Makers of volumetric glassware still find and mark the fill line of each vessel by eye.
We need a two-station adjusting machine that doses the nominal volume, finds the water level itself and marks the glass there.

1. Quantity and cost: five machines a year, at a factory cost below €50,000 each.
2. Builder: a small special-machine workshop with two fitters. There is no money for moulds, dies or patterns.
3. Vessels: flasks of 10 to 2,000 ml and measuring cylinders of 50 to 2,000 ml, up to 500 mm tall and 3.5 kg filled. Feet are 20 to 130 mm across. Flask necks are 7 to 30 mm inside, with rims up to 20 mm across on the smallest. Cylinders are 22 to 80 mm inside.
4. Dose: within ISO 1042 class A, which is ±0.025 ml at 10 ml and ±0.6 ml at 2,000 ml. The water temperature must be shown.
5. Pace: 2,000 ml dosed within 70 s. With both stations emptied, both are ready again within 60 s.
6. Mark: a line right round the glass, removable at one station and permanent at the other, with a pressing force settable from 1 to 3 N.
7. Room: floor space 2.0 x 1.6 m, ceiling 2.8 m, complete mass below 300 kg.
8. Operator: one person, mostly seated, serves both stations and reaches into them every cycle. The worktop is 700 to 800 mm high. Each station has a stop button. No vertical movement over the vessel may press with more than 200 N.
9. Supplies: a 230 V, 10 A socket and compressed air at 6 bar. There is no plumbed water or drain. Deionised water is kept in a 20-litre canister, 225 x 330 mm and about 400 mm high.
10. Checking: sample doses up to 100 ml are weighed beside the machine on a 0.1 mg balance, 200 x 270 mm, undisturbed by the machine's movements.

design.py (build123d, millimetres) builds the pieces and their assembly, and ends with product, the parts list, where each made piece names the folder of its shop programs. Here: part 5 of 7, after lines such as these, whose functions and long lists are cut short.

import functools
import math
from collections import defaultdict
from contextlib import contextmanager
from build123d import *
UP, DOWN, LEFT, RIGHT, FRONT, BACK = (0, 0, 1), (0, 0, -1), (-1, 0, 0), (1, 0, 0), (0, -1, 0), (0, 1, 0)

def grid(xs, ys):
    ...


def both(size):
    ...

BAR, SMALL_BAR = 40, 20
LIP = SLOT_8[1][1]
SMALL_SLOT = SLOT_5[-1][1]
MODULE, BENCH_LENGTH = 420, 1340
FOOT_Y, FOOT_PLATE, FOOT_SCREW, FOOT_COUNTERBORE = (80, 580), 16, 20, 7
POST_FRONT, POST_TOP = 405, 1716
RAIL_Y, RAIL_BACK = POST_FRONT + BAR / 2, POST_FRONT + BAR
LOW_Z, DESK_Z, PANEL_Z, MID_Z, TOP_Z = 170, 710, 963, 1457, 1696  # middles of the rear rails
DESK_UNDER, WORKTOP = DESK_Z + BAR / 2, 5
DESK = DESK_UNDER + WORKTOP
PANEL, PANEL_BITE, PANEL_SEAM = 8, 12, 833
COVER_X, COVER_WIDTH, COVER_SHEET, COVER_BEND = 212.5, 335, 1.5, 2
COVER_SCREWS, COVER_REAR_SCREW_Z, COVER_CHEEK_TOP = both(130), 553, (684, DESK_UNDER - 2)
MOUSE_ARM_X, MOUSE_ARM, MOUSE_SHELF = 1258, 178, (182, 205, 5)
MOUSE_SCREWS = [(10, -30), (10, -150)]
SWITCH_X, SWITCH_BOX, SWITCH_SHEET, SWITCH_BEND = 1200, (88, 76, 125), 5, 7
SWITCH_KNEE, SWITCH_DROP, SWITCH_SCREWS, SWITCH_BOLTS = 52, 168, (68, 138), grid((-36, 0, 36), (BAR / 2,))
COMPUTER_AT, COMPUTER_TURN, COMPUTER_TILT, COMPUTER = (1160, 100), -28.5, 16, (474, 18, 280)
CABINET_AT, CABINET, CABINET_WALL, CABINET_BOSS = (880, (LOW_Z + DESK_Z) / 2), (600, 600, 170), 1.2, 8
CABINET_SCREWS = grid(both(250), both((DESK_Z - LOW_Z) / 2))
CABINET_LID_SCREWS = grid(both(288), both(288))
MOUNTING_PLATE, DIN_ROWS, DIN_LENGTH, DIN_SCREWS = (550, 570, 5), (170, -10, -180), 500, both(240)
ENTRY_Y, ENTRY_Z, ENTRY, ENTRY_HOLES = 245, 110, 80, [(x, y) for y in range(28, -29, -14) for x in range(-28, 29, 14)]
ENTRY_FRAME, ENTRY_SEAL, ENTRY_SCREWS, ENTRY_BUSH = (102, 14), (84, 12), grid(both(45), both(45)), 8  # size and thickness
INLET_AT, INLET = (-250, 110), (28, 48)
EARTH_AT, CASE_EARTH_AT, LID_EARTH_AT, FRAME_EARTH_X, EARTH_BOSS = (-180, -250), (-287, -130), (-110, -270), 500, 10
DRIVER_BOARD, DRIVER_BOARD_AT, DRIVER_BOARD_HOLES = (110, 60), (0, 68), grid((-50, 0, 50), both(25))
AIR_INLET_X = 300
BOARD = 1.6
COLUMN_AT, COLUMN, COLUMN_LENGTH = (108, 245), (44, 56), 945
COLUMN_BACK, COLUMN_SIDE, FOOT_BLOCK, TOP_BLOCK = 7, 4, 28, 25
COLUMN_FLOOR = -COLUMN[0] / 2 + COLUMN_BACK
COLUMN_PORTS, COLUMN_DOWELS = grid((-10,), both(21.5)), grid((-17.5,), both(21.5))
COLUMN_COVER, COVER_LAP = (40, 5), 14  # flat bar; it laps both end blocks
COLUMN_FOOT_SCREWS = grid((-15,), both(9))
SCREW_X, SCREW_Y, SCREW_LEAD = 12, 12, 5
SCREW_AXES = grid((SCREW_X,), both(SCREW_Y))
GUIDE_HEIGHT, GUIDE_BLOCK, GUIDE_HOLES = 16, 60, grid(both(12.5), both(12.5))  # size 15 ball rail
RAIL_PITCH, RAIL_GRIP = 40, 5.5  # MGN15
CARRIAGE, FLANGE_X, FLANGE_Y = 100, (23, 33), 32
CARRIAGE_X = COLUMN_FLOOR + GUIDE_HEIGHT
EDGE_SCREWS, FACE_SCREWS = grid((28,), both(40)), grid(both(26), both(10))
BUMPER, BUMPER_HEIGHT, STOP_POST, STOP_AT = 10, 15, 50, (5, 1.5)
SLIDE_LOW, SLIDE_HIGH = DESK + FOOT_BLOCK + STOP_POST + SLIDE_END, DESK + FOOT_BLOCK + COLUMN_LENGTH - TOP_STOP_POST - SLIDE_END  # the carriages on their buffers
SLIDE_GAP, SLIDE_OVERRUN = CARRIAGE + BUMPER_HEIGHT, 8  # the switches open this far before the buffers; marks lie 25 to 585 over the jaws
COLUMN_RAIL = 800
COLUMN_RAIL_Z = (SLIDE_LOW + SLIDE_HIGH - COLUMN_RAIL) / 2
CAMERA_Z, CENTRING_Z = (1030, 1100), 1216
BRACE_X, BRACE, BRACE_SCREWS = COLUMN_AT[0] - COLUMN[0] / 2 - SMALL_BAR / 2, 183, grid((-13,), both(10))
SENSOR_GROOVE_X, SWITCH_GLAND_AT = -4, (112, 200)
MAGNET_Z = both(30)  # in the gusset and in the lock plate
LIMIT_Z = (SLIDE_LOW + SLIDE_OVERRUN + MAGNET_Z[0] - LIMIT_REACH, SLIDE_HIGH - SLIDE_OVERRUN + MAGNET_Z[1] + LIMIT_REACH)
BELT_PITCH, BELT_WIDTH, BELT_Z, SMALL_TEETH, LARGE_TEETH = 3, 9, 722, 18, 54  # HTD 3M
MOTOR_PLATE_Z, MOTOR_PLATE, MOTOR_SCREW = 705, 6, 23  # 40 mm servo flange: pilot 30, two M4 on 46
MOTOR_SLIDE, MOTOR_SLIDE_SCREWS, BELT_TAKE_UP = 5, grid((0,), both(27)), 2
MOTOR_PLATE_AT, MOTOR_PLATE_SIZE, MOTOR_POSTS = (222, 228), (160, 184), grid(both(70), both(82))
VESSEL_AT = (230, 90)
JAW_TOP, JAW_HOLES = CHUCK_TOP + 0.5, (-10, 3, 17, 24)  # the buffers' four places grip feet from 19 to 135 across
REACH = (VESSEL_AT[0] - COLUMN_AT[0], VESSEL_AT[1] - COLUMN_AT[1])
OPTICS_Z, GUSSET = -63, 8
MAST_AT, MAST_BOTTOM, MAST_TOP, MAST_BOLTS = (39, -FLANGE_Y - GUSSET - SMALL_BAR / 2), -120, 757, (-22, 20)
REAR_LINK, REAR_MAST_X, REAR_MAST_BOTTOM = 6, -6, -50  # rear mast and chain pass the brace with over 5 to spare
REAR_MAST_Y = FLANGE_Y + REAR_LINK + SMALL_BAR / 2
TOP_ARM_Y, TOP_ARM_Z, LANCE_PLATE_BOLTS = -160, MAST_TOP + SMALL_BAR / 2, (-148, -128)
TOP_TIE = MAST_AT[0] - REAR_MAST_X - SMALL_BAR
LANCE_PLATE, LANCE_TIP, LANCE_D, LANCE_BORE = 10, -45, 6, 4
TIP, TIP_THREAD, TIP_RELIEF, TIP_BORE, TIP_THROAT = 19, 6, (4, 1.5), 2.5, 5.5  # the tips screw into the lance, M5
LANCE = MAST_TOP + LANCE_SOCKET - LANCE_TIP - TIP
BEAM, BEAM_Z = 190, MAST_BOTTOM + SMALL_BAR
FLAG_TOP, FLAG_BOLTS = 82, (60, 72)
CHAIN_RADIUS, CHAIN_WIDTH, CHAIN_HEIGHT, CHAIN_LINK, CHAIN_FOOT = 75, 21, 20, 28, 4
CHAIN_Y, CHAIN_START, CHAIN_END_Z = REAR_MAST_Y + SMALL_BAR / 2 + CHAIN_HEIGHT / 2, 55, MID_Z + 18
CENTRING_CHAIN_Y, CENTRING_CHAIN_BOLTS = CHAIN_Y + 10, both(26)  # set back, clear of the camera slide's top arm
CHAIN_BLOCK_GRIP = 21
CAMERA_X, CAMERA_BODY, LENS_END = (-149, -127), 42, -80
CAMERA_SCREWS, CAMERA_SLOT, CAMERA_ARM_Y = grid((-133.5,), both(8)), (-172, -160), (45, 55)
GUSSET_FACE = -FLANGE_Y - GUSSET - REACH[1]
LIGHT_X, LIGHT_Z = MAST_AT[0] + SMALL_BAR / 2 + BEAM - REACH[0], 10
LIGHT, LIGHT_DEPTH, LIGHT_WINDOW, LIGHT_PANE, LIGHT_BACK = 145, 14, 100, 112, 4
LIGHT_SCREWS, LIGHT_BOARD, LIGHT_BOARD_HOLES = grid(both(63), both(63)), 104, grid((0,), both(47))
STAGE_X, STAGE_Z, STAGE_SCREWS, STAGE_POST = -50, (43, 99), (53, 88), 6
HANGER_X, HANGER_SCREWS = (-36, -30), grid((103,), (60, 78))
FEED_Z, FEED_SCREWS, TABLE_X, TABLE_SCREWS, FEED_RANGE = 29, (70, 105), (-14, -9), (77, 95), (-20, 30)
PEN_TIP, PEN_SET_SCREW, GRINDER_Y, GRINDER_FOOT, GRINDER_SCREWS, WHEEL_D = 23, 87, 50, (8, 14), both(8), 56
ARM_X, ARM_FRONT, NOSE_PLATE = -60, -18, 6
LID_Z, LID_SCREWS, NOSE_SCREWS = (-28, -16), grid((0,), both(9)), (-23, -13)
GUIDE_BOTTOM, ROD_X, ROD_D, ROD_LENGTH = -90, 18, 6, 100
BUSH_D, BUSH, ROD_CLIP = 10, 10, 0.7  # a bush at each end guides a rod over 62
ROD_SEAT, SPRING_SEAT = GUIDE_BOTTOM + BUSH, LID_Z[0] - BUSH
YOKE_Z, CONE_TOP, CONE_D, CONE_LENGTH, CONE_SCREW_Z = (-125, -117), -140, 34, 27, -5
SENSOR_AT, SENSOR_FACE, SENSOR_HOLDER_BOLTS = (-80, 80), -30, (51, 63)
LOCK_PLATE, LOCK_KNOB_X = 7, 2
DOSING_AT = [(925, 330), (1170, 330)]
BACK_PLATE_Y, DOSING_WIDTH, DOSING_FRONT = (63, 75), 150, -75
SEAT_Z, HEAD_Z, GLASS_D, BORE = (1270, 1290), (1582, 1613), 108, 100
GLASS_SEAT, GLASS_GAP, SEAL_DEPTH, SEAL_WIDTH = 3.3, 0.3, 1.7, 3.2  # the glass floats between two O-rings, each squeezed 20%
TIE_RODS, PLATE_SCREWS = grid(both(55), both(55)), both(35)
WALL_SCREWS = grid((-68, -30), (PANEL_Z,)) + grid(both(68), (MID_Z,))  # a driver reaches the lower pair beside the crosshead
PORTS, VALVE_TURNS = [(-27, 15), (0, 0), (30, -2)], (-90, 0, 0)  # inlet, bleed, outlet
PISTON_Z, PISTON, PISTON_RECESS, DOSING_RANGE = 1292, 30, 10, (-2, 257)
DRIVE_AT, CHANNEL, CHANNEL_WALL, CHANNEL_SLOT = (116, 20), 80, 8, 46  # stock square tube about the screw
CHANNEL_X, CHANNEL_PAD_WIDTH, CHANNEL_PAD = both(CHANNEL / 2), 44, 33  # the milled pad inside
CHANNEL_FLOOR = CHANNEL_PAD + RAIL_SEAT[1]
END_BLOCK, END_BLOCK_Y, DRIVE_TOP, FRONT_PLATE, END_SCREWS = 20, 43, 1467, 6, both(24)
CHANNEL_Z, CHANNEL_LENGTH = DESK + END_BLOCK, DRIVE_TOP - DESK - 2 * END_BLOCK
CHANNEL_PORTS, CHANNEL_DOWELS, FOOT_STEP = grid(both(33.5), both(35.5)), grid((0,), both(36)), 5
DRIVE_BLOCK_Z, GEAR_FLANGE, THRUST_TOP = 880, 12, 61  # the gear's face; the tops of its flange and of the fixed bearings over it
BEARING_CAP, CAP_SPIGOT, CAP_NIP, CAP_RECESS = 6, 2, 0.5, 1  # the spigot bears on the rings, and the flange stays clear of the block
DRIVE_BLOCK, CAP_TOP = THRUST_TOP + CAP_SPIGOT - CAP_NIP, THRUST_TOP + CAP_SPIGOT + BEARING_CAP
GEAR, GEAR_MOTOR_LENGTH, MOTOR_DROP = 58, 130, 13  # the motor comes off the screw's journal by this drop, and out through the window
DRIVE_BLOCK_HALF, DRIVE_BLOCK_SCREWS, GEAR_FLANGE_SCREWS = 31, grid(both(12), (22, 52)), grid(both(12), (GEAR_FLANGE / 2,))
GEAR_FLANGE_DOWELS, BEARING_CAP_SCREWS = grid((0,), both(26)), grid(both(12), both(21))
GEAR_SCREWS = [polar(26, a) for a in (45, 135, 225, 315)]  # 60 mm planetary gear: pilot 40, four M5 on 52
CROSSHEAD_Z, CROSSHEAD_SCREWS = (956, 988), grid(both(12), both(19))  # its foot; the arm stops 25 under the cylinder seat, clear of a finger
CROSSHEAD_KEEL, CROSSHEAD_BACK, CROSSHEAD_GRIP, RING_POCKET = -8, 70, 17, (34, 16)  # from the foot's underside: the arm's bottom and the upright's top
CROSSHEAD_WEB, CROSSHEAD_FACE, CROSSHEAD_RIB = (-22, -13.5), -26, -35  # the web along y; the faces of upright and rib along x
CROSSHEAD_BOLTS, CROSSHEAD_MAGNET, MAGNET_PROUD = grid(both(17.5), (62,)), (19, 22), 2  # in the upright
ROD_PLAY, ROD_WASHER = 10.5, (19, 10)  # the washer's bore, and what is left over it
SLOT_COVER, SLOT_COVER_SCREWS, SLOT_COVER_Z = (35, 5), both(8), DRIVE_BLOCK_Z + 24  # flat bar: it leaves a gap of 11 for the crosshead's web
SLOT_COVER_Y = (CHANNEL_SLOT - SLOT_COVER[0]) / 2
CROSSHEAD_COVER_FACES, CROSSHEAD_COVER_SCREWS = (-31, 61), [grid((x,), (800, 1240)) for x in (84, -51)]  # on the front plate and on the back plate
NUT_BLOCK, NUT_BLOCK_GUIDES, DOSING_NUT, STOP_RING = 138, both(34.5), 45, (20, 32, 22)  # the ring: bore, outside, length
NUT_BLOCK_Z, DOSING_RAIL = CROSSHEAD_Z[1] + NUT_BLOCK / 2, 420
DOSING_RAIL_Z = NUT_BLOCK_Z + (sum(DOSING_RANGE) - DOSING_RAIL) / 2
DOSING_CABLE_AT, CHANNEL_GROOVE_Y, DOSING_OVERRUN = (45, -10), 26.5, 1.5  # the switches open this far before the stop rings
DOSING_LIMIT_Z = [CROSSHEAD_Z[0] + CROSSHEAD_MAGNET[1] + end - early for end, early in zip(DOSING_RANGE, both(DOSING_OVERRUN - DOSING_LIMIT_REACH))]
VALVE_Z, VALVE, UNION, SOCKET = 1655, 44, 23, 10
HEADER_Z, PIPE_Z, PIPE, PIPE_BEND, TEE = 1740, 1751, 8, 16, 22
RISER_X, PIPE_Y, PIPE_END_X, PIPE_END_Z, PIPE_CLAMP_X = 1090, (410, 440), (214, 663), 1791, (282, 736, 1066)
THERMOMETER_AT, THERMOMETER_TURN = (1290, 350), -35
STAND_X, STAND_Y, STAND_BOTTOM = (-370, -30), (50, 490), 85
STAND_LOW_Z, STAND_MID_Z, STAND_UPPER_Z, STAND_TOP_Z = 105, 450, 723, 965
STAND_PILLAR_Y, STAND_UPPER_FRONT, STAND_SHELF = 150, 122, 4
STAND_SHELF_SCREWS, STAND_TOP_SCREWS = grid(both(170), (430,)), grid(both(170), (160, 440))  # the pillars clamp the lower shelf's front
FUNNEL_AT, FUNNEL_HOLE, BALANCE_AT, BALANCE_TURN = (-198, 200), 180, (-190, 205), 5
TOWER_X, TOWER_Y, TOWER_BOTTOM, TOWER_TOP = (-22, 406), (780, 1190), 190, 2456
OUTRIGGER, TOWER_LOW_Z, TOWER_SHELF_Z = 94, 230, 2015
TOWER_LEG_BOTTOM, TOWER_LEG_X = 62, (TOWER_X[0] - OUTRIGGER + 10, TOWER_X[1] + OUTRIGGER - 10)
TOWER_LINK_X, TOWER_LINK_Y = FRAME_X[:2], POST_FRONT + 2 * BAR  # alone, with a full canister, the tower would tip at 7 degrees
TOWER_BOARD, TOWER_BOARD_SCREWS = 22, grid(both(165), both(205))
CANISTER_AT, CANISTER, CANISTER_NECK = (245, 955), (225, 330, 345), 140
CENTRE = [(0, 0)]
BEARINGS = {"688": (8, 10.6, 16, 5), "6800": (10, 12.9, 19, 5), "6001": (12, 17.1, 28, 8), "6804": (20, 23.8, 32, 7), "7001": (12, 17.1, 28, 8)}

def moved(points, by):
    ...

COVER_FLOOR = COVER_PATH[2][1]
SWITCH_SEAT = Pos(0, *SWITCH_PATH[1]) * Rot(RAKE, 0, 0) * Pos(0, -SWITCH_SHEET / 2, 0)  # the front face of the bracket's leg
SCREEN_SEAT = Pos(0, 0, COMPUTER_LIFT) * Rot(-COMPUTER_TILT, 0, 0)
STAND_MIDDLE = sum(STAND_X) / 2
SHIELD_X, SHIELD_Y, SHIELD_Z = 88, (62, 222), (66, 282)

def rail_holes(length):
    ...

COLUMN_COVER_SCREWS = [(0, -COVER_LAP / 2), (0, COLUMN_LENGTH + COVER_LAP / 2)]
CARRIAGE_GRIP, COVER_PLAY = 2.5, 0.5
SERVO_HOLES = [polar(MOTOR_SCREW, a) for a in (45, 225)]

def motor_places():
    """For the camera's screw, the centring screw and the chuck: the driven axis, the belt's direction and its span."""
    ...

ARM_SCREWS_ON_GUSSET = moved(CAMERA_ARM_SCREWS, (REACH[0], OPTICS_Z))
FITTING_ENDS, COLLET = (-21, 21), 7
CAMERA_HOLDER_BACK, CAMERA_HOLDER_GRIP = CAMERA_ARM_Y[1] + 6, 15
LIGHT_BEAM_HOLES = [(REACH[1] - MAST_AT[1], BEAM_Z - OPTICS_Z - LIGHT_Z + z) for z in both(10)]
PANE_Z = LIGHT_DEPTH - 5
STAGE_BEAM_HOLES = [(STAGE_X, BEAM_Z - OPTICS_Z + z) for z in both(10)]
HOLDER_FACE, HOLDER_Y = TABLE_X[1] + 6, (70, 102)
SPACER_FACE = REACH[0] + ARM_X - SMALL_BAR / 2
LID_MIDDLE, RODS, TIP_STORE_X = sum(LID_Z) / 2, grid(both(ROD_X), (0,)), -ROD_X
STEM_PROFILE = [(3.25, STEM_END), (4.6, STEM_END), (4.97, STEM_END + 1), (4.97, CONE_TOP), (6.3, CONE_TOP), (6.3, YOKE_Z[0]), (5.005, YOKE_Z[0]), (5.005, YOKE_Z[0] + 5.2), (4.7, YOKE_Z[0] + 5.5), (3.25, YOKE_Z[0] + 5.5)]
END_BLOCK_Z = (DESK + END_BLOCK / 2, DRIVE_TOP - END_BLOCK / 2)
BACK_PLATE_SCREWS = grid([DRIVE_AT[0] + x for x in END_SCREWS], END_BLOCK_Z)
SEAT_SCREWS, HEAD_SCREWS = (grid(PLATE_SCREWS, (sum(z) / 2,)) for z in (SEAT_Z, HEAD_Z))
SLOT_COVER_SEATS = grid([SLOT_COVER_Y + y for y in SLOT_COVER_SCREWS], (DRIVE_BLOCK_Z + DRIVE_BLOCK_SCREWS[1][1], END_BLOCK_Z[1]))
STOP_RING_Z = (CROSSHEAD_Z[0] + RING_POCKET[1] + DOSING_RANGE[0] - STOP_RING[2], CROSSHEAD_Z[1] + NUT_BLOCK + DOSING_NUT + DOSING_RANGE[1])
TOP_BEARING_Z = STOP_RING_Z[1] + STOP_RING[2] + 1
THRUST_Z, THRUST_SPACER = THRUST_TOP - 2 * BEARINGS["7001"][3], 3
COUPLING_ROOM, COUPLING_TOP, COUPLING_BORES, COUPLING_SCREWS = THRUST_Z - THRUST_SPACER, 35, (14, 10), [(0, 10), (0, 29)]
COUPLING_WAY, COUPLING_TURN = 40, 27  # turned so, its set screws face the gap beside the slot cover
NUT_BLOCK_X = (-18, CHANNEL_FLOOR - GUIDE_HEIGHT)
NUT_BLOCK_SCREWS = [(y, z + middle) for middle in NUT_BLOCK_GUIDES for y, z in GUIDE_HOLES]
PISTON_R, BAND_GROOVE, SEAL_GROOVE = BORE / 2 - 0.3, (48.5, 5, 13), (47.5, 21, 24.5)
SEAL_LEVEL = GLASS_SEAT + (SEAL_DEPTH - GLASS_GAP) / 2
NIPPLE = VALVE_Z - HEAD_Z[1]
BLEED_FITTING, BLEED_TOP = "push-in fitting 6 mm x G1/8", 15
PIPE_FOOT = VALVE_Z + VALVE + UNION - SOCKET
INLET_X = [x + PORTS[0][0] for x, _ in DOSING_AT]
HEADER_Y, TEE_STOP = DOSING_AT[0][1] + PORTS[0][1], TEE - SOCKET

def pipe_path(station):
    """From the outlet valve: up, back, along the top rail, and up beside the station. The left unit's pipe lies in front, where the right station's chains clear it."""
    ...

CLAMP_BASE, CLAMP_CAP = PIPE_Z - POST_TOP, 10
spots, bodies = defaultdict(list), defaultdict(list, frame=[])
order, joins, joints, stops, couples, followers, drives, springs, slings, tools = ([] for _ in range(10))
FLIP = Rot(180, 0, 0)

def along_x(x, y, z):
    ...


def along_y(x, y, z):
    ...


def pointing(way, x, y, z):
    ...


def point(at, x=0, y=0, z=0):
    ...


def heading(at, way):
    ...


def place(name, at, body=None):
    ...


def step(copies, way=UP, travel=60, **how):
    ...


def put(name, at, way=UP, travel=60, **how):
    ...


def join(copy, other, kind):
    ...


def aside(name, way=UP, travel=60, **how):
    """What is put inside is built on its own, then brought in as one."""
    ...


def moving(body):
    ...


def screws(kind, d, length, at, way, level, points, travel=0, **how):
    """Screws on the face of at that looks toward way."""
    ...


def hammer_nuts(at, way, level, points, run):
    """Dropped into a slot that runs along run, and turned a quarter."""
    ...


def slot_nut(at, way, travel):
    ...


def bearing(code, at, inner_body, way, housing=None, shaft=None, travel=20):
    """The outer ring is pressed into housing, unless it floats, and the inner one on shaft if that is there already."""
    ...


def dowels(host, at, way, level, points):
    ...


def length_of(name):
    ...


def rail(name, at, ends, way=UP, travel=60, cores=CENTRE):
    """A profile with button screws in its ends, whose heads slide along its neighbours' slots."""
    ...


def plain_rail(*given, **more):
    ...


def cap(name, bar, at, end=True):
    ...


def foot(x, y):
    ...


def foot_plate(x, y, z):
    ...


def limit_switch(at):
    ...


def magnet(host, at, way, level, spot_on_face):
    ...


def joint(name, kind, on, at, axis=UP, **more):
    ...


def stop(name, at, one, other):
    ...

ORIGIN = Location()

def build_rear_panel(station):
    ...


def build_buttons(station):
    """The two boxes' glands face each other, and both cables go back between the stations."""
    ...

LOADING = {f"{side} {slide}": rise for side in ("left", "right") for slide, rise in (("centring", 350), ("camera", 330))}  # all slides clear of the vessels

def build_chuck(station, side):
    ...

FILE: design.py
def build_column(station, side):
    """Returns the two screws' pulleys."""
    at = Pos(station * MODULE + COLUMN_AT[0], COLUMN_AT[1], 0)
    slides, heights = (f"{side} camera", f"{side} centring"), (CAMERA_Z[station], CENTRING_Z)
    rail_at, base, top = at * Pos(COLUMN_FLOOR, 0, COLUMN_RAIL_Z), at * Pos(0, 0, DESK), at * Pos(0, 0, DESK + FOOT_BLOCK + COLUMN_LENGTH)
    bottom, carriages, spindles, pulleys, bumpers = base * Pos(0, 0, FOOT_BLOCK), [], [], [], []

    def end_fittings(housing, face, post):
        dowels(housing, face, UP, 0, COLUMN_DOWELS)
        put(post, face * Pos(*STOP_AT), heading(face, UP), 10)
        bumpers.append(put("Bumper", face * Pos(*STOP_AT, length_of(post)), heading(face, UP), 10))

    with aside("column", UP, 60):
        put("Column", bottom)
        put("Column rail", rail_at, RIGHT)
        screws("Cap", 3, 10, rail_at, RIGHT, RAIL_GRIP, rail_holes(COLUMN_RAIL))
        for slide, z, turn in zip(slides, heights, (ORIGIN, FLIP)):
            with moving(slide), aside("carriage", UP, 800):
                put("Guide block", at * Pos(COLUMN_FLOOR, 0, z))
                carriages.append(put("Carriage", at * Pos(0, 0, z) * turn, RIGHT))
                screws("Cap", 3, 6, at * Pos(0, 0, z), RIGHT, CARRIAGE_X + CARRIAGE_GRIP, GUIDE_HOLES)
                if slide == slides[0]:
                    between = put("Bumper", at * Pos(SCREW_X, 0, z + CARRIAGE / 2))
        for slide, z, turn, way, (x, y) in zip(slides, heights, (ORIGIN, FLIP), (DOWN, UP), SCREW_AXES):
            nut_at = at * Pos(x, y, z) * turn * Pos(0, 0, -CARRIAGE / 2)
            screw, ball_nut = step([place("Slide screw", base * Pos(x, y), f"{slide} screw"), place("Slide nut", nut_at, slide)], way, 1050)
            spindles.append(screw)
            couples.append({"follows": f"{slide} screw", "drive": slide, "ratio": -360 / SCREW_LEAD, "between": [screw, ball_nut], "unit": True})
        with aside("foot block", DOWN, 90):
            housing = put("Foot block", base)
            for slide, screw, axis in zip(slides, spindles, SCREW_AXES):
                for z, way in ((0, DOWN), (FOOT_BLOCK - BEARINGS["688"][3], UP)):
                    bearing("688", base * Pos(*axis, z), f"{slide} screw", way, housing, screw)
            end_fittings(housing, bottom, "Stop post")
        screws("Cap", 5, 30, base, DOWN, 8, COLUMN_PORTS)
        for slide, screw, axis in zip(slides, spindles, SCREW_AXES):
            bearing("688", top * Pos(*axis), f"{slide} screw", UP, shaft=screw)
            put("Small wave washer", top * Pos(*axis, BEARINGS["688"][3]), UP, 10)
        with aside("top block", UP, 90):
            end_fittings(put("Top block", top), top * FLIP, "Top stop post")
        screws("Cap", 5, 30, top, UP, TOP_BLOCK - 5, COLUMN_PORTS)
        cover = bottom * Pos(COLUMN[0] / 2)
        put("Column cover", cover, RIGHT, 20)
        screws("Sunk", 4, 12, cover, RIGHT, COLUMN_COVER[1], COLUMN_COVER_SCREWS)
        for slide, axis, angle in zip(slides, SCREW_AXES, (-90, 90)):
            pulley_at = at * Pos(*axis, BELT_Z) * Rot(0, 0, angle)
            with moving(f"{slide} screw"):
                pulleys.append(put("Small pulley", pulley_at, DOWN, 40))
                put("Small lock nut", pulley_at * Pos(0, 0, -10), DOWN, 15)
                screws("Set", 3, 4, pulley_at, RIGHT, 8, [(0, 9)])
        for z in LIMIT_Z:
            limit_switch(at * Pos(SENSOR_GROOVE_X, -COLUMN[1] / 2, z))
    screws("Sunk", 5, 16, base, DOWN, -WORKTOP, COLUMN_FOOT_SCREWS)
    screws("Button", 4, 25, at, LEFT, -COLUMN[0] / 2 - SMALL_BAR, moved(BRACE_SCREWS, (0, MID_Z)))
    put("Gland", Pos(station * MODULE + SWITCH_GLAND_AT[0], SWITCH_GLAND_AT[1], DESK), UP, 20)
    camera_range = [SLIDE_LOW - heights[0], SLIDE_HIGH - SLIDE_GAP - heights[0]]
    centring_range = [SLIDE_LOW + SLIDE_GAP - heights[1], SLIDE_HIGH - heights[1]]
    joint(slides[0], "slide", "frame", point(at, COLUMN_FLOOR, 0, heights[0]), range=camera_range, after={slides[1]: centring_range[1]})
    joint(slides[1], "slide", "frame", point(at, COLUMN_FLOOR, 0, heights[1]), range=centring_range, after={slides[0]: camera_range[0]})
    stop(slides[0], camera_range[0], carriages[0], bumpers[0])
    stop(slides[0], camera_range[1], between, carriages[1])
    stop(slides[1], centring_range[0], carriages[1], between)
    stop(slides[1], centring_range[1], carriages[1], bumpers[1])
    for slide, axis in zip(slides, SCREW_AXES):
        joint(f"{slide} screw", "hinge", "frame", point(base, *axis))
    return pulleys


def build_belt_drives(station, side, pulleys):
    at = Pos(station * MODULE, 0, 0)
    plate = at * Pos(*MOTOR_PLATE_AT, MOTOR_PLATE_Z)
    axes = [(f"{side} camera", f"{side} camera screw", "Slide belt"), (f"{side} centring", f"{side} centring screw", "Slide belt"), (f"{side} chuck", f"{side} chuck", "Chuck belt")]
    with aside("motor plate", DOWN, 40):
        put("Motor plate", plate)
        step([place("Motor post", plate * Pos(*p, MOTOR_PLATE)) for p in MOTOR_POSTS], UP, 10)
    screws("Sunk", 5, 30, plate, UP, DESK - MOTOR_PLATE_Z, MOTOR_POSTS)
    for (driven, turning, belt_name), wheel, (axis, angle, span) in zip(axes, pulleys, motor_places()):
        belt_at = at * Pos(*axis, BELT_Z) * Rot(0, 0, angle)
        slide_at, pulley_at, rotor = belt_at * Pos(span, 0, MOTOR_PLATE_Z - BELT_Z), belt_at * Pos(span, 0) * FLIP, f"{driven} motor"
        motor_at = slide_at * Pos(0, 0, -MOTOR_SLIDE)
        with aside("motor", DOWN, 40):
            motor = step([place("Servo motor", motor_at), place("Servo shaft", motor_at, rotor)])
            put("Motor slide", slide_at, UP, 40)
            screws("Sunk", 4, 10, slide_at, UP, 0, SERVO_HOLES)
            with moving(rotor):
                pinion = put("Small pulley", pulley_at, UP, 30)
                screws("Set", 3, 4, pulley_at, RIGHT, 8, [(0, 9)])
        band = put(belt_name, belt_at, None, in_place="wound")  # an endless belt, slipped on through its notch with the motor pushed in
        screws("Button", 4, 10, slide_at, DOWN, -MOTOR_SLIDE, MOTOR_SLIDE_SCREWS)
        joint(rotor, "hinge", "frame", point(motor_at))
        couples.append({"follows": rotor, "drive": turning, "between": [pinion, wheel], "belt": band})
        # A slide's motor gives 340 N, and 1 kN at its peak current. Its drive is set to stop at 140 N, to spare the glassware.
        rating = {"rated": 120, "peak": 140, "speed": 100} if belt_name == "Slide belt" else {"rated": 0.9, "peak": 2.7, "speed": 360}
        drives.append({"joint": driven, "by": motor, **rating, "brake": True})
    cover = at * Pos(COVER_X, 0, COVER_FLOOR)
    under = DESK_Z - BAR / 2 - COVER_FLOOR
    hammer_nuts(cover, DOWN, under, grid(COVER_SCREWS, (BAR / 2,)), RIGHT)
    put("Drive cover", cover, DOWN, 190)
    screws("Button", 5, 10, cover, DOWN, under - COVER_SHEET, grid(COVER_SCREWS, (BAR / 2,)))
    screws("Button", 4, 10, cover, FRONT, RAIL_Y - PANEL / 2 - COVER_SHEET, grid(COVER_SCREWS, (COVER_REAR_SCREW_Z - COVER_FLOOR,)))


def build_marker(station, side, optics):
    feed = f"{side} marker"
    with aside("marker", BACK):
        put("Stage post", optics)
        step([place("Height stage", optics), place("Stage knob", optics)], FRONT)
        screws("Cap", 4, 12, optics, BACK, GUSSET_FACE + STAGE_POST, grid((STAGE_X,), STAGE_SCREWS))
        with aside("feed", RIGHT):
            put("Feed hanger", optics)
            slide = step([place("Air slide", optics), place("Air slide table", optics, feed)], RIGHT)
            screws("Cap", 3, 12, optics, LEFT, HANGER_X[0], grid(FEED_SCREWS, (FEED_Z,)))
        screws("Cap", 3, 12, optics, RIGHT, HANGER_X[1], HANGER_SCREWS)
        with moving(feed):
            with aside("tool", RIGHT):
                if station == 0:
                    put("Pen holder", optics)
                    tip = put("Pen", optics * pointing(BACK, 0, PEN_TIP, 0), FRONT, 100)
                    screws("Set", 4, 6, optics, RIGHT, 12, [(PEN_SET_SCREW, 0)])
                else:
                    motor_at = optics * Pos(0, GRINDER_Y, GRINDER_FOOT[1])
                    put("Grinder holder", optics)
                    motor = step([place("Grinder motor", motor_at), place("Grinder shaft", motor_at, "wheel")])
                    screws("Sunk", 3, 10, optics, DOWN, GRINDER_FOOT[0], grid(GRINDER_SCREWS, (GRINDER_Y,)))
                    with moving("wheel"):
                        tip = put("Marking wheel", optics * Pos(0, GRINDER_Y, 0), DOWN, 20)
                        screws("Set", 3, 4, optics, RIGHT, 6, [(GRINDER_Y, 3.3)], 30)
            screws("Cap", 3, 10, optics, RIGHT, HOLDER_FACE, grid(TABLE_SCREWS, (FEED_Z,)))
    joint(feed, "slide", f"{side} camera", point(optics, TABLE_X[0], 87, FEED_Z), BACK, range=list(FEED_RANGE))
    for end in FEED_RANGE:
        stop(feed, end, slide[1], slide[0])
    drives.append({"joint": feed, "by": slide, "rated": 4.2, "peak": 5.6, "speed": 50})  # at 1.5 bar, and at the regulator's most; it marks with 1 to 3 N, at 0.35 to 1.05 bar
    tools.append({"on": tip, "at": point(optics, 0, PEN_TIP), "payload_kg": 0.3})
    if station:
        joint("wheel", "hinge", feed, point(optics, 0, GRINDER_Y))
        drives.append({"joint": "wheel", "by": motor, "rated": 0.03, "peak": 0.08, "speed": 48000})


def build_camera_slide(station, side):
    at = Pos(station * MODULE + COLUMN_AT[0], COLUMN_AT[1], CAMERA_Z[station])
    optics, front = at * Pos(*REACH, OPTICS_Z), -FLANGE_Y - GUSSET
    mast_front, mast_left, mast_right = MAST_AT[1] - SMALL_BAR / 2, MAST_AT[0] - SMALL_BAR / 2, MAST_AT[0] + SMALL_BAR / 2
    beam_cores, arm_core = [(MAST_AT[1], BEAM_Z + z) for z in both(10)], MAST_TOP + SMALL_BAR - SMALL_SLOT
    with aside("camera bracket", FRONT):
        magnet(put("Gusset", at), at, BACK, -FLANGE_Y, (SENSOR_GROOVE_X, MAGNET_Z[0]))
        with aside("camera arm", FRONT):
            put("Camera arm", optics)
            with aside("camera", RIGHT, 80):
                put("Camera holder", optics)
                step([place("Camera", optics), place("Camera plug", optics)], FRONT)
                screws("Cap", 3, 20, optics, BACK, CAMERA_BODY / 2 + CAMERA_HOLDER_GRIP, CAMERA_SCREWS)
            screws("Cap", 4, 16, optics, FRONT, CAMERA_ARM_Y[0], grid(CAMERA_SLOT, (0,)))
        screws("Cap", 4, 16, at, BACK, -FLANGE_Y, ARM_SCREWS_ON_GUSSET)
    screws("Sunk", 4, 16, at, FRONT, front, EDGE_SCREWS)
    put("Rear link", at, BACK, 30)
    screws("Sunk", 4, 16, at, BACK, FLANGE_Y + REAR_LINK, EDGE_SCREWS)
    with aside("mast", RIGHT, 40):
        mast_at = at * Pos(*MAST_AT, MAST_BOTTOM)
        cap("Small cap", put("Mast", mast_at), mast_at, False)
        put("Sensor flag", at * Pos(MAST_AT[0], mast_front), FRONT)
        screws("Button", 4, 30, at, FRONT, mast_front - 4, grid(MAST_AT[:1], FLAG_BOLTS))
        step([place("Hex nut", at * pointing(BACK, MAST_AT[0], front, z)) for z in FLAG_BOLTS], BACK, 15)
        put("Beam", at * along_x(mast_right, MAST_AT[1], BEAM_Z), RIGHT)
        screws("Cap", 5, 25, at, LEFT, mast_left + SMALL_SLOT, beam_cores)
        build_marker(station, side, optics)
        screws("Cap", 4, 20, optics, FRONT, GUSSET_FACE - SMALL_BAR + SMALL_SLOT, STAGE_BEAM_HOLES)
        light = optics * Location(Plane((LIGHT_X, 0, LIGHT_Z), x_dir=FRONT, z_dir=LEFT))
        with aside("backlight", RIGHT):
            put("Light back", light)
            put("Light board", light, LEFT)
            screws("Button", 3, 5, light, UP, BOARD, LIGHT_BOARD_HOLES)
            with aside("light frame", LEFT):
                frame = put("Light frame", light)
                pane = put("Opal pane", light * Pos(0, 0, PANE_Z), RIGHT)
                join(pane, frame, "glue")
                join(put("Shade strip", light * Pos(0, 0, PANE_Z + 3), LEFT), pane, "glue")
            screws("Button", 3, 10, light, DOWN, -LIGHT_BACK, LIGHT_SCREWS)
        screws("Button", 5, 14, light, DOWN, -LIGHT_BACK, LIGHT_BEAM_HOLES)
    screws("Cap", 4, 20, at, FRONT, mast_front + SMALL_SLOT, grid(MAST_AT[:1], MAST_BOLTS))
    with aside("top arm", UP, 900):
        arm_at, rear_at = at * along_y(MAST_AT[0], TOP_ARM_Y, TOP_ARM_Z), at * Pos(REAR_MAST_X, REAR_MAST_Y, REAR_MAST_BOTTOM)
        arm = put("Top arm", arm_at)
        for end in (False, True):
            cap("Small cap", arm, arm_at, end)
        put("Top tie", at * along_x(mast_left - TOP_TIE, REAR_MAST_Y, TOP_ARM_Z), LEFT)
        screws("Cap", 5, 25, at, RIGHT, mast_right - SMALL_SLOT, [(REAR_MAST_Y, TOP_ARM_Z)])
        put("Rear mast", rear_at, LEFT)
        screws("Cap", 5, 25, at, LEFT, REAR_MAST_X - SMALL_BAR / 2 + SMALL_SLOT, [(REAR_MAST_Y, TOP_ARM_Z)])
        put("Lance plate", at * Pos(*REACH, MAST_TOP - LANCE_PLATE), DOWN)
        screws("Cap", 4, 20, at, UP, arm_core, grid(MAST_AT[:1], LANCE_PLATE_BOLTS))
    screws("Cap", 5, 25, at, UP, arm_core, [MAST_AT])


def build_slide_lock(at):
    with aside("lock plate", FRONT):
        magnet(put("Lock plate", at), at, BACK, -FLANGE_Y, (SENSOR_GROOVE_X, MAGNET_Z[1]))
    screws("Sunk", 4, 16, at, FRONT, -FLANGE_Y - LOCK_PLATE, EDGE_SCREWS)
    put("Lock knob", at * pointing(FRONT, LOCK_KNOB_X, -FLANGE_Y - LOCK_PLATE, 0), FRONT, 20)

def build_centring_head(at, side):
    head, slide, lift, cone = at * Pos(*REACH), f"{side} centring", f"{side} cone lift", f"{side} cone"
    put("Arm spacer", at, RIGHT)
    with aside("centring arm", None, path=[[0, 0, 40], [40, 0, 0]]):
        put("Centring arm", head * along_y(ARM_X, ARM_FRONT, 0))
        put("Sensor holder", head, LEFT)
        screws("Cap", 4, 20, head, RIGHT, ARM_X + SMALL_BAR / 2 - SMALL_SLOT, grid(SENSOR_HOLDER_BOLTS, (-10,)))
        sensor = head * Pos(*SENSOR_AT, SENSOR_FACE)
        step([place(name, sensor) for name in ("Gap sensor", "Sensor face", "Sensor plug")])
        put("Nose plate", head, FRONT)
        screws("Cap", 5, 16, head, FRONT, ARM_FRONT - NOSE_PLATE, grid((ARM_X,), both(10)))
        with aside("cone guide", BACK, 40):
            guide = put("Cone guide", head)
            rods = []
            for p in RODS:
                bush = put("Rod bush", head * Pos(*p, GUIDE_BOTTOM), DOWN, 15)
                with moving(lift), aside("cone rod", UP, 110):
                    rods.append(put("Cone rod", head * Pos(*p)))
                    clip = put("Rod clip", head * Pos(*p, ROD_SEAT), LEFT, 12)
                join(clip, rods[-1], "snap")
                spring = put("Cone spring", head * Pos(*p, ROD_SEAT + ROD_CLIP))
                springs.append({"copy": spring, "from": [slide, point(head, *p, SPRING_SEAT)], "to": [lift, point(head, *p, ROD_SEAT + ROD_CLIP)]})
                for seated in (bush, put("Rod bush", head * Pos(*p, SPRING_SEAT), UP, 20)):
                    join(seated, guide, "press")
            with moving(lift), aside("yoke", DOWN):
                yoke = put("Yoke", head)
                inner = bearing("6800", head * Pos(0, 0, YOKE_Z[0]), cone, DOWN, yoke)
                with moving(cone):
                    stem = put("Cone stem", head, DOWN, 20)
                    join(inner, stem, "press")
            for rod in rods:
                join(rod, yoke, "press")
            with moving(cone):
                put("Centring cone", head * Pos(0, 0, CONE_TOP), DOWN, 20)
                screws("Set", 3, 12, head, BACK, STEM_PROFILE[2][0] + 12, [(0, CONE_TOP + CONE_SCREW_Z)])
            put("Guide lid", head)
            screws("Button", 4, 20, head, UP, LID_Z[1], LID_SCREWS)
        screws("Cap", 4, 12, head, FRONT, ARM_FRONT - NOSE_PLATE, grid(NOSE_SCREWS, (LID_MIDDLE,)))
        put("Fine tip", head * pointing(FRONT, TIP_STORE_X, TIP - ARM_FRONT, LID_MIDDLE), BACK, 10)
    screws("Cap", 4, 40, at, RIGHT, SPACER_FACE + SMALL_BAR - SMALL_SLOT, FACE_SCREWS)
    stroke = GUIDE_BOTTOM - YOKE_Z[1]
    joint(lift, "slide", slide, point(head, z=GUIDE_BOTTOM), range=[0, stroke], after=LOADING)
    stop(lift, 0, clip, bush)
    stop(lift, stroke, yoke, guide)
    joint(cone, "hinge", lift, point(head, z=YOKE_Z[0]), after=LOADING)


def build_chains(station, side):
    runs = (("camera", f"{side.capitalize()} camera chain", (REAR_MAST_X, CHAIN_Y), CAMERA_Z[station], [z for _, z in EDGE_SCREWS], (30, 20)),
            ("centring", "Centring chain", (EDGE_SCREWS[0][0], CENTRING_CHAIN_Y), CENTRING_Z, CENTRING_CHAIN_BOLTS, (12, 30)))
    for slide, name, start, z, bolts, lengths in runs:
        carriage = Pos(station * MODULE + COLUMN_AT[0], COLUMN_AT[1], z)
        at = carriage * Pos(*start)
        with moving(f"{side} {slide}"):
            if slide == "centring":
                put("Chain block", carriage, BACK, 30)
                screws("Cap", 4, 30, carriage, BACK, FLANGE_Y + CHAIN_BLOCK_GRIP, EDGE_SCREWS, 45)
        chain = put(name, at, None, in_place="threaded")  # laid into its loop by hand, then screwed on at both ends
        with moving(f"{side} {slide}"):
            screws("Sunk", 4, lengths[0], at, BACK, CHAIN_FOOT - CHAIN_HEIGHT / 2, grid((0,), bolts))
        screws("Sunk", 5, lengths[1], at, BACK, 2 * CHAIN_RADIUS - CHAIN_HEIGHT / 2 + CHAIN_FOOT, [(0, MID_Z - z)])
        slings.append([chain, "frame", f"{side} {slide}"])


def build_station(station, side):
    chuck_pulley = build_chuck(station, side)
    build_belt_drives(station, side, [*build_column(station, side), chuck_pulley])
    carriage = Pos(station * MODULE + COLUMN_AT[0], COLUMN_AT[1], CENTRING_Z)
    with moving(f"{side} centring"):
        build_slide_lock(carriage)
    with moving(f"{side} camera"):
        build_camera_slide(station, side)
    axis = Pos(station * MODULE + VESSEL_AT[0], VESSEL_AT[1])
    with moving(f"{side} vessel"):
        put(("Measuring cylinder", "Flask")[station], axis * Pos(0, 0, DESK + JAW_TOP), None, path=[[0, 0, 30], [0, -200, 0]])
    # The buffers grip the vessel, and it lies loose only once the jaws are eased
    joint(f"{side} vessel", "slide", f"{side} chuck", point(axis, z=DESK + JAW_TOP), range=[0, 30], loose=True, after=LOADING)
    with moving(f"{side} centring"):
        build_centring_head(carriage, side)
    build_rear_panel(station)
    build_buttons(station)
    build_chains(station, side)
    tools.append({"on": f"Chuck body-{station + 1}", "at": point(axis, z=DESK + JAW_TOP), "payload_kg": 3.5})
    with moving(f"{side} camera"):
        tip, union = (axis * Pos(0, 0, CAMERA_Z[station] + z) for z in (LANCE_TIP, MAST_TOP))
        with aside("lance", UP, TIP + LANCE + 30):
            lance = put("Lance", tip * Pos(0, 0, TIP))
            put("Jet tip", tip, DOWN, 10)
        rings = [place("Lance collet", union * Pos(0, 0, FITTING_ENDS[0]) * FLIP), place("Hose release ring", union * Pos(0, 0, FITTING_ENDS[1]))]
        step([place("Lance fitting", union), *rings])
        join(lance, rings[0], "clamp")


# ---------------------------------------------------------------- Dosing
def build_dosing_unit(number, side):
    at = Pos(*DOSING_AT[number])
    drive, piston, screw = at * Pos(*DRIVE_AT), f"{side} piston", f"{side} piston screw"
    gear, rail_at = drive * Pos(0, 0, DRIVE_BLOCK_Z), drive * Pos(CHANNEL_FLOOR, 0, DOSING_RAIL_Z) * Rot(0, 0, 180)
    middle, foot_at, top_at = drive * Pos(0, 0, NUT_BLOCK_Z), *(drive * Pos(0, 0, z) for z in END_BLOCK_Z)
    hammer_nuts(at, FRONT, BACK_PLATE_Y[1], WALL_SCREWS, RIGHT)
    join(put("Desk grommet", at * Pos(*DOSING_CABLE_AT, DESK), UP, 12), "Main worktop-1", "snap")
    with aside("dosing unit", FRONT, 200):
        put("Drive channel", drive * Pos(0, 0, CHANNEL_Z))
        put("Dosing rail", rail_at, LEFT, 90)
        screws("Cap", 3, 10, rail_at, RIGHT, RAIL_GRIP, rail_holes(DOSING_RAIL))
        with aside("drive block", DOWN, 240):
            housing = put("Drive block", gear)
            rings = [bearing("7001", gear * Pos(0, 0, z), screw, UP, housing) for z in (THRUST_Z, THRUST_Z + BEARINGS["7001"][3])]
            lid = put("Bearing cap", gear * Pos(0, 0, CAP_TOP - BEARING_CAP), UP, 10)
            screws("Sunk", 4, 16, gear, UP, CAP_TOP, BEARING_CAP_SCREWS)
            low = put("Stop ring", drive * Pos(0, 0, STOP_RING_Z[0]), UP, 10)
            join(low, lid, "glue")
        screws("Sunk", 5, 16, gear, RIGHT, CHANNEL_X[1], DRIVE_BLOCK_SCREWS)
        with moving(piston), aside("dosing carriage", UP, 520):
            put("Nut block", middle)
            for z in NUT_BLOCK_GUIDES:
                put("Guide block", middle * Pos(CHANNEL_FLOOR, 0, z) * Rot(0, 0, 180), RIGHT)
            screws("Cap", 3, 6, middle, LEFT, NUT_BLOCK_X[1] - CARRIAGE_GRIP, NUT_BLOCK_SCREWS)
            crosshead_at = drive * Pos(0, 0, CROSSHEAD_Z[0])
            crosshead = put("Crosshead", crosshead_at, DOWN)
            magnet(crosshead, crosshead_at, LEFT, CROSSHEAD_FACE - MAGNET_PROUD, CROSSHEAD_MAGNET)
            screws("Cap", 5, 30, crosshead_at, LEFT, CROSSHEAD_RIB, CROSSHEAD_BOLTS[:1])
            screws("Button", 5, 20, crosshead_at, LEFT, CROSSHEAD_FACE, CROSSHEAD_BOLTS[1:])
            screws("Cap", 5, 25, drive, DOWN, CROSSHEAD_Z[1] - CROSSHEAD_GRIP, CROSSHEAD_SCREWS, 45)
        spindle, ball_nut = step([place("Dosing screw", gear, screw), place("Dosing nut", middle * Pos(0, 0, NUT_BLOCK / 2), piston)], UP, 580)
        for inner in rings:
            join(inner, spindle, "press")
        with moving(screw):
            put("Thrust spacer", gear * Pos(0, 0, COUPLING_ROOM), DOWN, 220)
            put("Lock nut", gear * Pos(0, 0, COUPLING_ROOM - 6), DOWN, 220)
        for z in DOSING_LIMIT_Z:
            limit_switch(drive * Pos(CHANNEL_X[0], CHANNEL_GROOVE_Y, z) * Rot(0, 0, -90))
        with aside("drive foot", DOWN):
            dowels(put("Drive foot", foot_at), foot_at, UP, END_BLOCK / 2, CHANNEL_DOWELS)
        screws("Cap", 5, 25, foot_at, DOWN, 5 - END_BLOCK / 2, CHANNEL_PORTS)
        with aside("drive top"):
            lid = put("Drive top", top_at)
            dowels(lid, top_at, DOWN, -END_BLOCK / 2, CHANNEL_DOWELS)
            put("Wave washer", drive * Pos(0, 0, TOP_BEARING_Z + BEARINGS["6001"][3]), DOWN, 20)
            bearing("6001", drive * Pos(0, 0, TOP_BEARING_Z), screw, DOWN, shaft=spindle)
            high = put("Stop ring", drive * Pos(0, 0, STOP_RING_Z[1]), DOWN, 10)
            join(high, lid, "glue")
        screws("Cap", 5, 25, top_at, UP, END_BLOCK / 2 - 5, CHANNEL_PORTS)
        put("Slot cover", drive * Pos(-DRIVE_BLOCK_HALF, SLOT_COVER_Y, SLOT_COVER_Z), UP, 590)
        screws("Sunk", 4, 12, drive, LEFT, -DRIVE_BLOCK_HALF - SLOT_COVER[1], SLOT_COVER_SEATS)
        put("Front plate", drive * Pos(0, -END_BLOCK_Y, DESK), FRONT)
        screws("Cap", 5, 16, drive, FRONT, -END_BLOCK_Y - FRONT_PLATE, grid(END_SCREWS, END_BLOCK_Z))
        put("Back plate", at * Pos(0, BACK_PLATE_Y[0], DESK), BACK)
        screws("Sunk", 5, 20, at, BACK, BACK_PLATE_Y[1], BACK_PLATE_SCREWS)
        with aside("cylinder", LEFT, 200):
            put("Cylinder seat", at * Pos(0, 0, SEAT_Z[1]))
            step([place("Tie rod", at * Pos(*p, SEAT_Z[1])) for p in TIE_RODS])
            screws("Cap", 6, 25, at, DOWN, SEAT_Z[0] + 7, TIE_RODS)
            put("Glass seal", at * Pos(0, 0, SEAT_Z[1] - SEAL_LEVEL), UP, 310)
            put("Dosing glass", at * Pos(0, 0, SEAT_Z[1] - GLASS_SEAT + GLASS_GAP), UP, 310)
            with moving(piston), aside("piston", UP, 610):
                crown = at * Pos(0, 0, PISTON_Z)
                put("Piston", crown)
                put("Guide band", crown * Pos(0, 0, BAND_GROOVE[1] + 0.05), None, in_place="opened")
                put("Piston seal", crown * Pos(0, 0, sum(SEAL_GROOVE[1:]) / 2), None, in_place="opened")
                put("Piston stud", crown * Pos(0, 0, PISTON_RECESS + 11), DOWN, 30)
                put("Piston rod", at * Pos(0, 0, CROSSHEAD_Z[1]), DOWN, 30)
            with aside("head"):
                put("Cylinder head", at * Pos(0, 0, HEAD_Z[0]))
                put("Glass seal", at * Pos(0, 0, HEAD_Z[0] + SEAL_LEVEL), DOWN, 15)
            screws("Cap", 6, 30, at, UP, HEAD_Z[1] - 13, TIE_RODS)
        screws("Cap", 6, 25, at, BACK, BACK_PLATE_Y[1], SEAT_SCREWS + HEAD_SCREWS)
        with moving(piston):
            washer = CROSSHEAD_Z[1] - ROD_WASHER[1] - length_of("Rod washer")
            put("Rod washer", at * Pos(0, 0, washer), DOWN, 35)
            screws("Cap", 8, 25, at, DOWN, washer, CENTRE, 60)
        unions = []
        for (x, y), angle, nipple, fitting in zip(PORTS, VALVE_TURNS, ("Valve nipple", "Valve nipple", "Relief valve"), ("Pipe union", "Bleed fitting", "Pipe union")):
            valve = at * Pos(x, y, VALVE_Z) * Rot(0, 0, angle)
            put(nipple, valve * Pos(0, 0, -NIPPLE))
            step([place("Valve body", valve), place("Valve coil", valve)])
            ring = [place("Bleed release ring", valve * Pos(0, 0, VALVE + BLEED_TOP))] if fitting == "Bleed fitting" else []
            unions.append(step([place(fitting, valve * Pos(0, 0, VALVE)), *ring])[0])
    screws("Cap", 5, 20, at, FRONT, BACK_PLATE_Y[0], WALL_SCREWS)
    coupling = gear * Rot(0, 0, COUPLING_TURN)
    with aside("gear", None, path=[[0, 0, -MOTOR_DROP], [-CHANNEL, 0, 0], [0, -150, 0]]):
        motor = step([place("Gear motor", gear), place("Gear shaft", gear, screw)])
        with moving(screw):
            put("Coupling", coupling, UP, 25)
            screws("Set", 5, 8, coupling, LEFT, -COUPLING_BORES[0] / 2 - 8, COUPLING_SCREWS[:1])
        dowels(put("Gear flange", gear, UP, 45), gear, UP, GEAR_FLANGE, GEAR_FLANGE_DOWELS)
        screws("Sunk", 5, 20, gear, UP, GEAR_FLANGE, GEAR_SCREWS)
    screws("Sunk", 5, 16, gear, RIGHT, CHANNEL_X[1], GEAR_FLANGE_SCREWS)
    with moving(screw):
        screws("Set", 5, 8, coupling, LEFT, -COUPLING_BORES[1] / 2 - 8, COUPLING_SCREWS[1:], 45)
    put("Crosshead cover", at, FRONT, 150)
    for y, points in zip(CROSSHEAD_COVER_FACES, CROSSHEAD_COVER_SCREWS):
        screws("Button", 4, 10, at, FRONT, y, points)
    joint(piston, "slide", "frame", point(middle, CHANNEL_FLOOR), range=list(DOSING_RANGE))
    joint(screw, "hinge", "frame", point(gear))
    stop(piston, DOSING_RANGE[0], crosshead, low)
    stop(piston, DOSING_RANGE[1], ball_nut, high)
    couples.append({"follows": screw, "drive": piston, "ratio": -360 / SCREW_LEAD, "between": [spindle, ball_nut], "unit": True})
    # Motor and gear give 3.4 kN, and 10 kN at their peak current. The drive is set to stop at 1.6 kN; the relief valve opens before that, at 1.8 bar,
    # a third of what the glass bears. It fills at full speed, one unit at a time, and delivers at up to 4.5 mm/s, 35 ml/s: valve, pipe, hose, lance and
    # jet tip then take 1.1 bar, which is 1 kN with the seal's friction.
    drives.append({"joint": piston, "by": motor, "rated": 1400, "peak": 1600, "speed": 10})
    return unions


def build_pipes(unions):
    with aside("header"):
        header = lambda x: Pos(x, HEADER_Y, HEADER_Z)
        first = put("Pipe tee", header(INLET_X[0]))
        join(put("Pipe plug", header(INLET_X[0]) * Pos(-TEE_STOP), LEFT), first, "crimp")
        long = put("Long header", along_x(INLET_X[0] + TEE_STOP, HEADER_Y, HEADER_Z), RIGHT)
        riser = put("Pipe tee", header(RISER_X) * FLIP, RIGHT)
        short = put("Short header", along_x(RISER_X + TEE_STOP, HEADER_Y, HEADER_Z), RIGHT)
        last = put("Pipe tee", header(INLET_X[1]), RIGHT)
        probe = put("Temperature probe", header(INLET_X[1] + TEE_STOP), RIGHT, 110)
        tail = put("Hose tail", header(RISER_X) * Pos(0, 0, HEADER_Z - PIPE_FOOT))
    for one, other in ((long, first), (long, riser), (short, riser), (short, last), (probe, last), (tail, riser), (first, unions[0][0]), (last, unions[1][0])):
        join(one, other, "crimp")
    clamps = [Pos(x, RAIL_Y, PIPE_Z) for x in PIPE_CLAMP_X]
    hammer_nuts(ORIGIN, UP, POST_TOP, grid(PIPE_CLAMP_X, (RAIL_Y,)), RIGHT)
    step([place("Clamp base", at) for at in clamps])
    for station, side in ((1, "Right"), (0, "Left")):
        pipe = put(f"{side} delivery pipe", Pos(*pipe_path(station)[0]), UP, 30)
        join(pipe, unions[station][2], "crimp")
        join(put("Hose nipple", Pos(PIPE_END_X[station], PIPE_Y[station], PIPE_END_Z), UP, 20), pipe, "crimp")
    step([place("Clamp cap", at) for at in clamps])
    screws("Cap", 5, 55, ORIGIN, UP, PIPE_Z + CLAMP_CAP, grid(PIPE_CLAMP_X, (RAIL_Y,)))
    join(put("Thermometer", Pos(*THERMOMETER_AT, DRIVE_TOP) * Rot(0, 0, THERMOMETER_TURN), FRONT), "Drive top-2", "rests")


# ---------------------------------------------------------------- Controls
CABINET_SEAT = along_y(CABINET_AT[0], RAIL_BACK, CABINET_AT[1])
PLATE_FACE = CABINET_BOSS + MOUNTING_PLATE[2]
DRIVE_X = [175 - 50 * k for k in range(8)]
MODULES = [[("Servo drive", x) for x in DRIVE_X],
           [("Motion controller", 150), ("Terminal strip", -2), ("Safety relay", -92), ("Grinder relay", -128), ("Contactor", -163), ("Contactor", -210)],
           [("Motor supply", 160), ("Control supply", 55), ("Computer fuse", 5), ("Grinder fuse", -15), ("Breaker", -70), ("Terminal strip", -165)]]
STOP_STRIP, MAINS_STRIP = 0, 1


def build_controls():
    at, plate = CABINET_SEAT, CABINET_SEAT * Pos(0, 0, PLATE_FACE)
    hammer_nuts(at, UP, 0, CABINET_SCREWS, RIGHT)
    cabinet = put("Cabinet", at, BACK, 100)
    for side, way in (("Left", RIGHT), ("Right", LEFT)):  # the cabinet faces the other way
        entry = at * Location(Plane((way[0] * CABINET[0] / 2, ENTRY_Y, ENTRY_Z), x_dir=BACK, z_dir=way))
        put(f"{side} entry insert", entry * (ORIGIN if way == RIGHT else Pos(0, 0, ENTRY_SEAL[1]) * FLIP), heading(at, way), 20)
        put("Cable entry", entry, heading(at, way), 20)
        screws("Button", 4, 20, entry, UP, ENTRY_FRAME[1], ENTRY_SCREWS)
    join(put("Mains inlet", at * Location(Plane((-CABINET[0] / 2, *INLET_AT), x_dir=BACK, z_dir=LEFT)), RIGHT, 30), cabinet, "snap")
    put("Earth stud", at * Pos(*CASE_EARTH_AT, CABINET_WALL + EARTH_BOSS), BACK, 15)
    with aside("mounting plate", BACK, 200):
        put("Mounting plate", at * Pos(0, 0, CABINET_BOSS))
        for y, modules in zip(DIN_ROWS, MODULES):
            hat = put("Din rail", plate * Pos(0, y), BACK)
            screws("Button", 4, 6, plate, UP, 1, grid(DIN_SCREWS, (y,)))
            for name, x in modules:
                join(put(name, plate * Pos(x, y), BACK, 20), hat, "snap")
        put("Earth stud", plate * Pos(*EARTH_AT), BACK, 15)
        board = plate * Pos(*DRIVER_BOARD_AT)
        step([place("Board spacer", board * Pos(*p)) for p in DRIVER_BOARD_HOLES], BACK, 15)
        put("Driver board", board * Pos(0, 0, 8), BACK)
        screws("Button", 3, 6, board, UP, 8 + BOARD, DRIVER_BOARD_HOLES)
    screws("Button", 5, 20, at, UP, PLATE_FACE, CABINET_SCREWS)
    with aside("lid", BACK):
        put("Cabinet lid", at * Pos(0, 0, CABINET[2]))
        put("Earth stud", at * Pos(*LID_EARTH_AT, CABINET[2] - EARTH_BOSS) * FLIP, FRONT, 15)
    screws("Button", 5, 10, at, UP, CABINET[2] + CABINET_WALL, CABINET_LID_SCREWS)
    air, earth = (along_y(x, RAIL_BACK, LOW_Z) for x in (AIR_INLET_X, FRAME_EARTH_X))
    hammer_nuts(earth, UP, 0, CENTRE, RIGHT)
    put("Earth stud", earth, BACK, 15)
    hammer_nuts(air, UP, 0, CENTRE, RIGHT)
    put("Air inlet", air, BACK)
    screws("Button", 5, 35, air, UP, 25, CENTRE)
    bracket = Pos(SWITCH_X, 0, DESK_Z - BAR / 2)
    hammer_nuts(bracket, DOWN, 0, SWITCH_BOLTS, RIGHT)
    put("Switch bracket", bracket, DOWN)
    screws("Button", 5, 14, bracket, DOWN, -SWITCH_SHEET, SWITCH_BOLTS)
    step([place(name, bracket * SWITCH_SEAT) for name in ("Switch box", "Switch plate", "Switch handle")], FRONT)
    screws("Button", 4, 12, bracket * SWITCH_SEAT, BACK, SWITCH_SHEET, [(0, -z) for z in SWITCH_SCREWS])
    shelf_at = Pos(MOUSE_ARM_X, 0, DESK_Z + SMALL_BAR / 2)
    shelf = put("Mouse shelf", shelf_at)
    screws("Sunk", 4, 30, shelf_at, UP, MOUSE_SHELF[2], MOUSE_SCREWS)
    step([place("Hex nut", shelf_at * Pos(*p, -SMALL_BAR) * FLIP) for p in MOUSE_SCREWS], DOWN, 15)
    join(step([place(name, shelf_at * Pos(55, -120, MOUSE_SHELF[2])) for name in ("Mouse", "Mouse trim")])[0], shelf, "rests")
    desk = Pos(*COMPUTER_AT, DESK) * Rot(0, 0, COMPUTER_TURN)
    computer = step([place("Computer stand", desk), place("Computer", desk * SCREEN_SEAT), place("Screen", desk * SCREEN_SEAT)], FRONT, 300)
    join(computer[0], "Main worktop-1", "rests")


# ---------------------------------------------------------------- Stand and tower
def build_stand():
    front, rear = STAND_Y
    with aside("stand", LEFT, 100):
        rear_posts = []
        for x in STAND_X:
            with aside("stand side"):
                put("Stand front post", Pos(x, front, STAND_BOTTOM))
                with rail("Stand side rail", along_y(x, front + BAR / 2, STAND_LOW_Z), "start end", UP, 420):
                    for y, way in ((front + 2 * FOOT_SCREW, FRONT), (rear - 2 * FOOT_SCREW, BACK)):
                        slot_nut(Pos(x, y, STAND_BOTTOM) * FLIP, way, 40)
                rear_posts.append(put("Stand rear post", Pos(x, rear, STAND_BOTTOM), UP, 60))
                plain_rail("Stand side rail", along_y(x, front + BAR / 2, STAND_MID_Z), "start end", UP, 540)
                for y in (front + FOOT_SCREW, rear - FOOT_SCREW):
                    foot_plate(x, y, STAND_BOTTOM)
        for y, z, top in ((front, STAND_LOW_Z, STAND_MID_Z), (front, STAND_MID_Z, STAND_MID_Z), (rear, STAND_MID_Z, STAND_TOP_Z)):  # the back stays open for the bin
            plain_rail("Stand cross rail", along_x(STAND_X[0] + BAR / 2, y, z), "start end", UP, top - z + 60)
        lower, upper = Pos(STAND_MIDDLE, 0, STAND_MID_Z + BAR / 2), Pos(STAND_MIDDLE, 0, STAND_UPPER_Z + BAR / 2)
        hammer_nuts(lower, UP, 0, STAND_SHELF_SCREWS, BACK)
        put("Funnel shelf", lower)
        screws("Sunk", 5, 14, lower, UP, STAND_SHELF, STAND_SHELF_SCREWS)
        for x in STAND_X:
            arm_at = along_y(x, STAND_UPPER_FRONT, STAND_UPPER_Z)
            with rail("Stand arm", arm_at, "end", UP, 260) as arm:
                plain_rail("Stand pillar", Pos(x, STAND_PILLAR_Y, STAND_MID_Z + BAR / 2 + STAND_SHELF), "end", FRONT)
                cap("End cap", arm, arm_at, False)
        for x, out in zip(STAND_X, both(60)):
            screws("Button", 8, 60, ORIGIN, DOWN, STAND_MID_Z - BAR / 2, [(x, STAND_PILLAR_Y)], path=[[0, 0, -65], [out, 0, 0]])
        hammer_nuts(upper, UP, 0, STAND_TOP_SCREWS, BACK)
        top_shelf = put("Balance shelf", upper)
        screws("Sunk", 5, 16, upper, UP, WORKTOP, STAND_TOP_SCREWS)
        screws("Button", 8, 20, ORIGIN, UP, STAND_TOP_Z - BAR / 2 + LIP, grid(STAND_X, (rear,)))
        top_at = along_x(STAND_X[0] - BAR / 2, rear, STAND_TOP_Z)
        top_rail = put("Stand top rail", top_at, LEFT, 400)
        cap("End cap", top_rail, top_at, False)
        cap("End cap", top_rail, top_at)
    at = Pos(*BALANCE_AT, STAND_UPPER_Z + BAR / 2 + WORKTOP) * Rot(0, 0, BALANCE_TURN)
    keypad = at * Pos(0, 22, 30 + 38 * 36 / 71) * Rot(math.degrees(math.atan2(36, 71)), 0, 0)
    parts = [place(name, at) for name in ("Balance", "Shield frame", "Shield glass", "Shield lid")]
    step([*parts, place("Balance keypad", keypad), place("Weighing pan", at * Pos(0, sum(SHIELD_Y) / 2, SHIELD_Z[0]))])
    join(parts[0], top_shelf, "rests")

def build_tower():
    with aside("tower", BACK, 100):
        posts = []
        for y in TOWER_Y:
            with aside("tower side"):
                runner_at = along_x(TOWER_X[0] - BAR / 2 - OUTRIGGER, y, TOWER_BOTTOM - BAR / 2)
                runner = put("Tower runner", runner_at)
                for x, leg_x, way in zip(TOWER_X, TOWER_LEG_X, (LEFT, RIGHT)):
                    posts.append(put("Tower post", Pos(x, y, TOWER_BOTTOM)))
                    screws("Button", 8, 60, ORIGIN, DOWN, TOWER_BOTTOM - BAR, [(x, y)])
                    put("Tower leg", Pos(leg_x, y, TOWER_LEG_BOTTOM), DOWN)
                    screws("Button", 8, 60, ORIGIN, UP, TOWER_BOTTOM, [(leg_x, y)])
                    foot(leg_x, y)
                    cap("End cap", runner, runner_at, way == RIGHT)
                plain_rail("Tower cross rail", along_x(TOWER_X[0] + BAR / 2, y, TOWER_SHELF_Z), "start end", UP, TOWER_TOP - TOWER_SHELF_Z + 50)
        for z, x in grid((TOWER_LOW_Z, TOWER_SHELF_Z), TOWER_X):
            plain_rail("Tower side rail", along_y(x, TOWER_Y[0] + BAR / 2, z), "start end", UP, TOWER_TOP - z + 50)
        for post, at in zip(posts, spots["Tower post"]):
            cap("End cap", post, at)
        shelf = Pos(sum(TOWER_X) / 2, sum(TOWER_Y) / 2, TOWER_SHELF_Z + BAR / 2)
        hammer_nuts(shelf, UP, 0, TOWER_BOARD_SCREWS, RIGHT)
        board = put("Tower board", shelf, UP, 450)
        screws("Sunk", 5, 30, shelf, UP, TOWER_BOARD, TOWER_BOARD_SCREWS)
    screws("Button", 8, 60, ORIGIN, BACK, TOWER_Y[0] + BAR / 2, grid(TOWER_LINK_X, (LOW_Z,)))
    at = Pos(*CANISTER_AT, TOWER_SHELF_Z + BAR / 2 + TOWER_BOARD)
    handles = [place("Canister handle", at * Rot(0, 0, angle) * Pos(0, -102, CANISTER[2])) for angle in (0, 180)]
    join(step([place("Canister", at), *handles], UP, 450)[0], board, "rests")
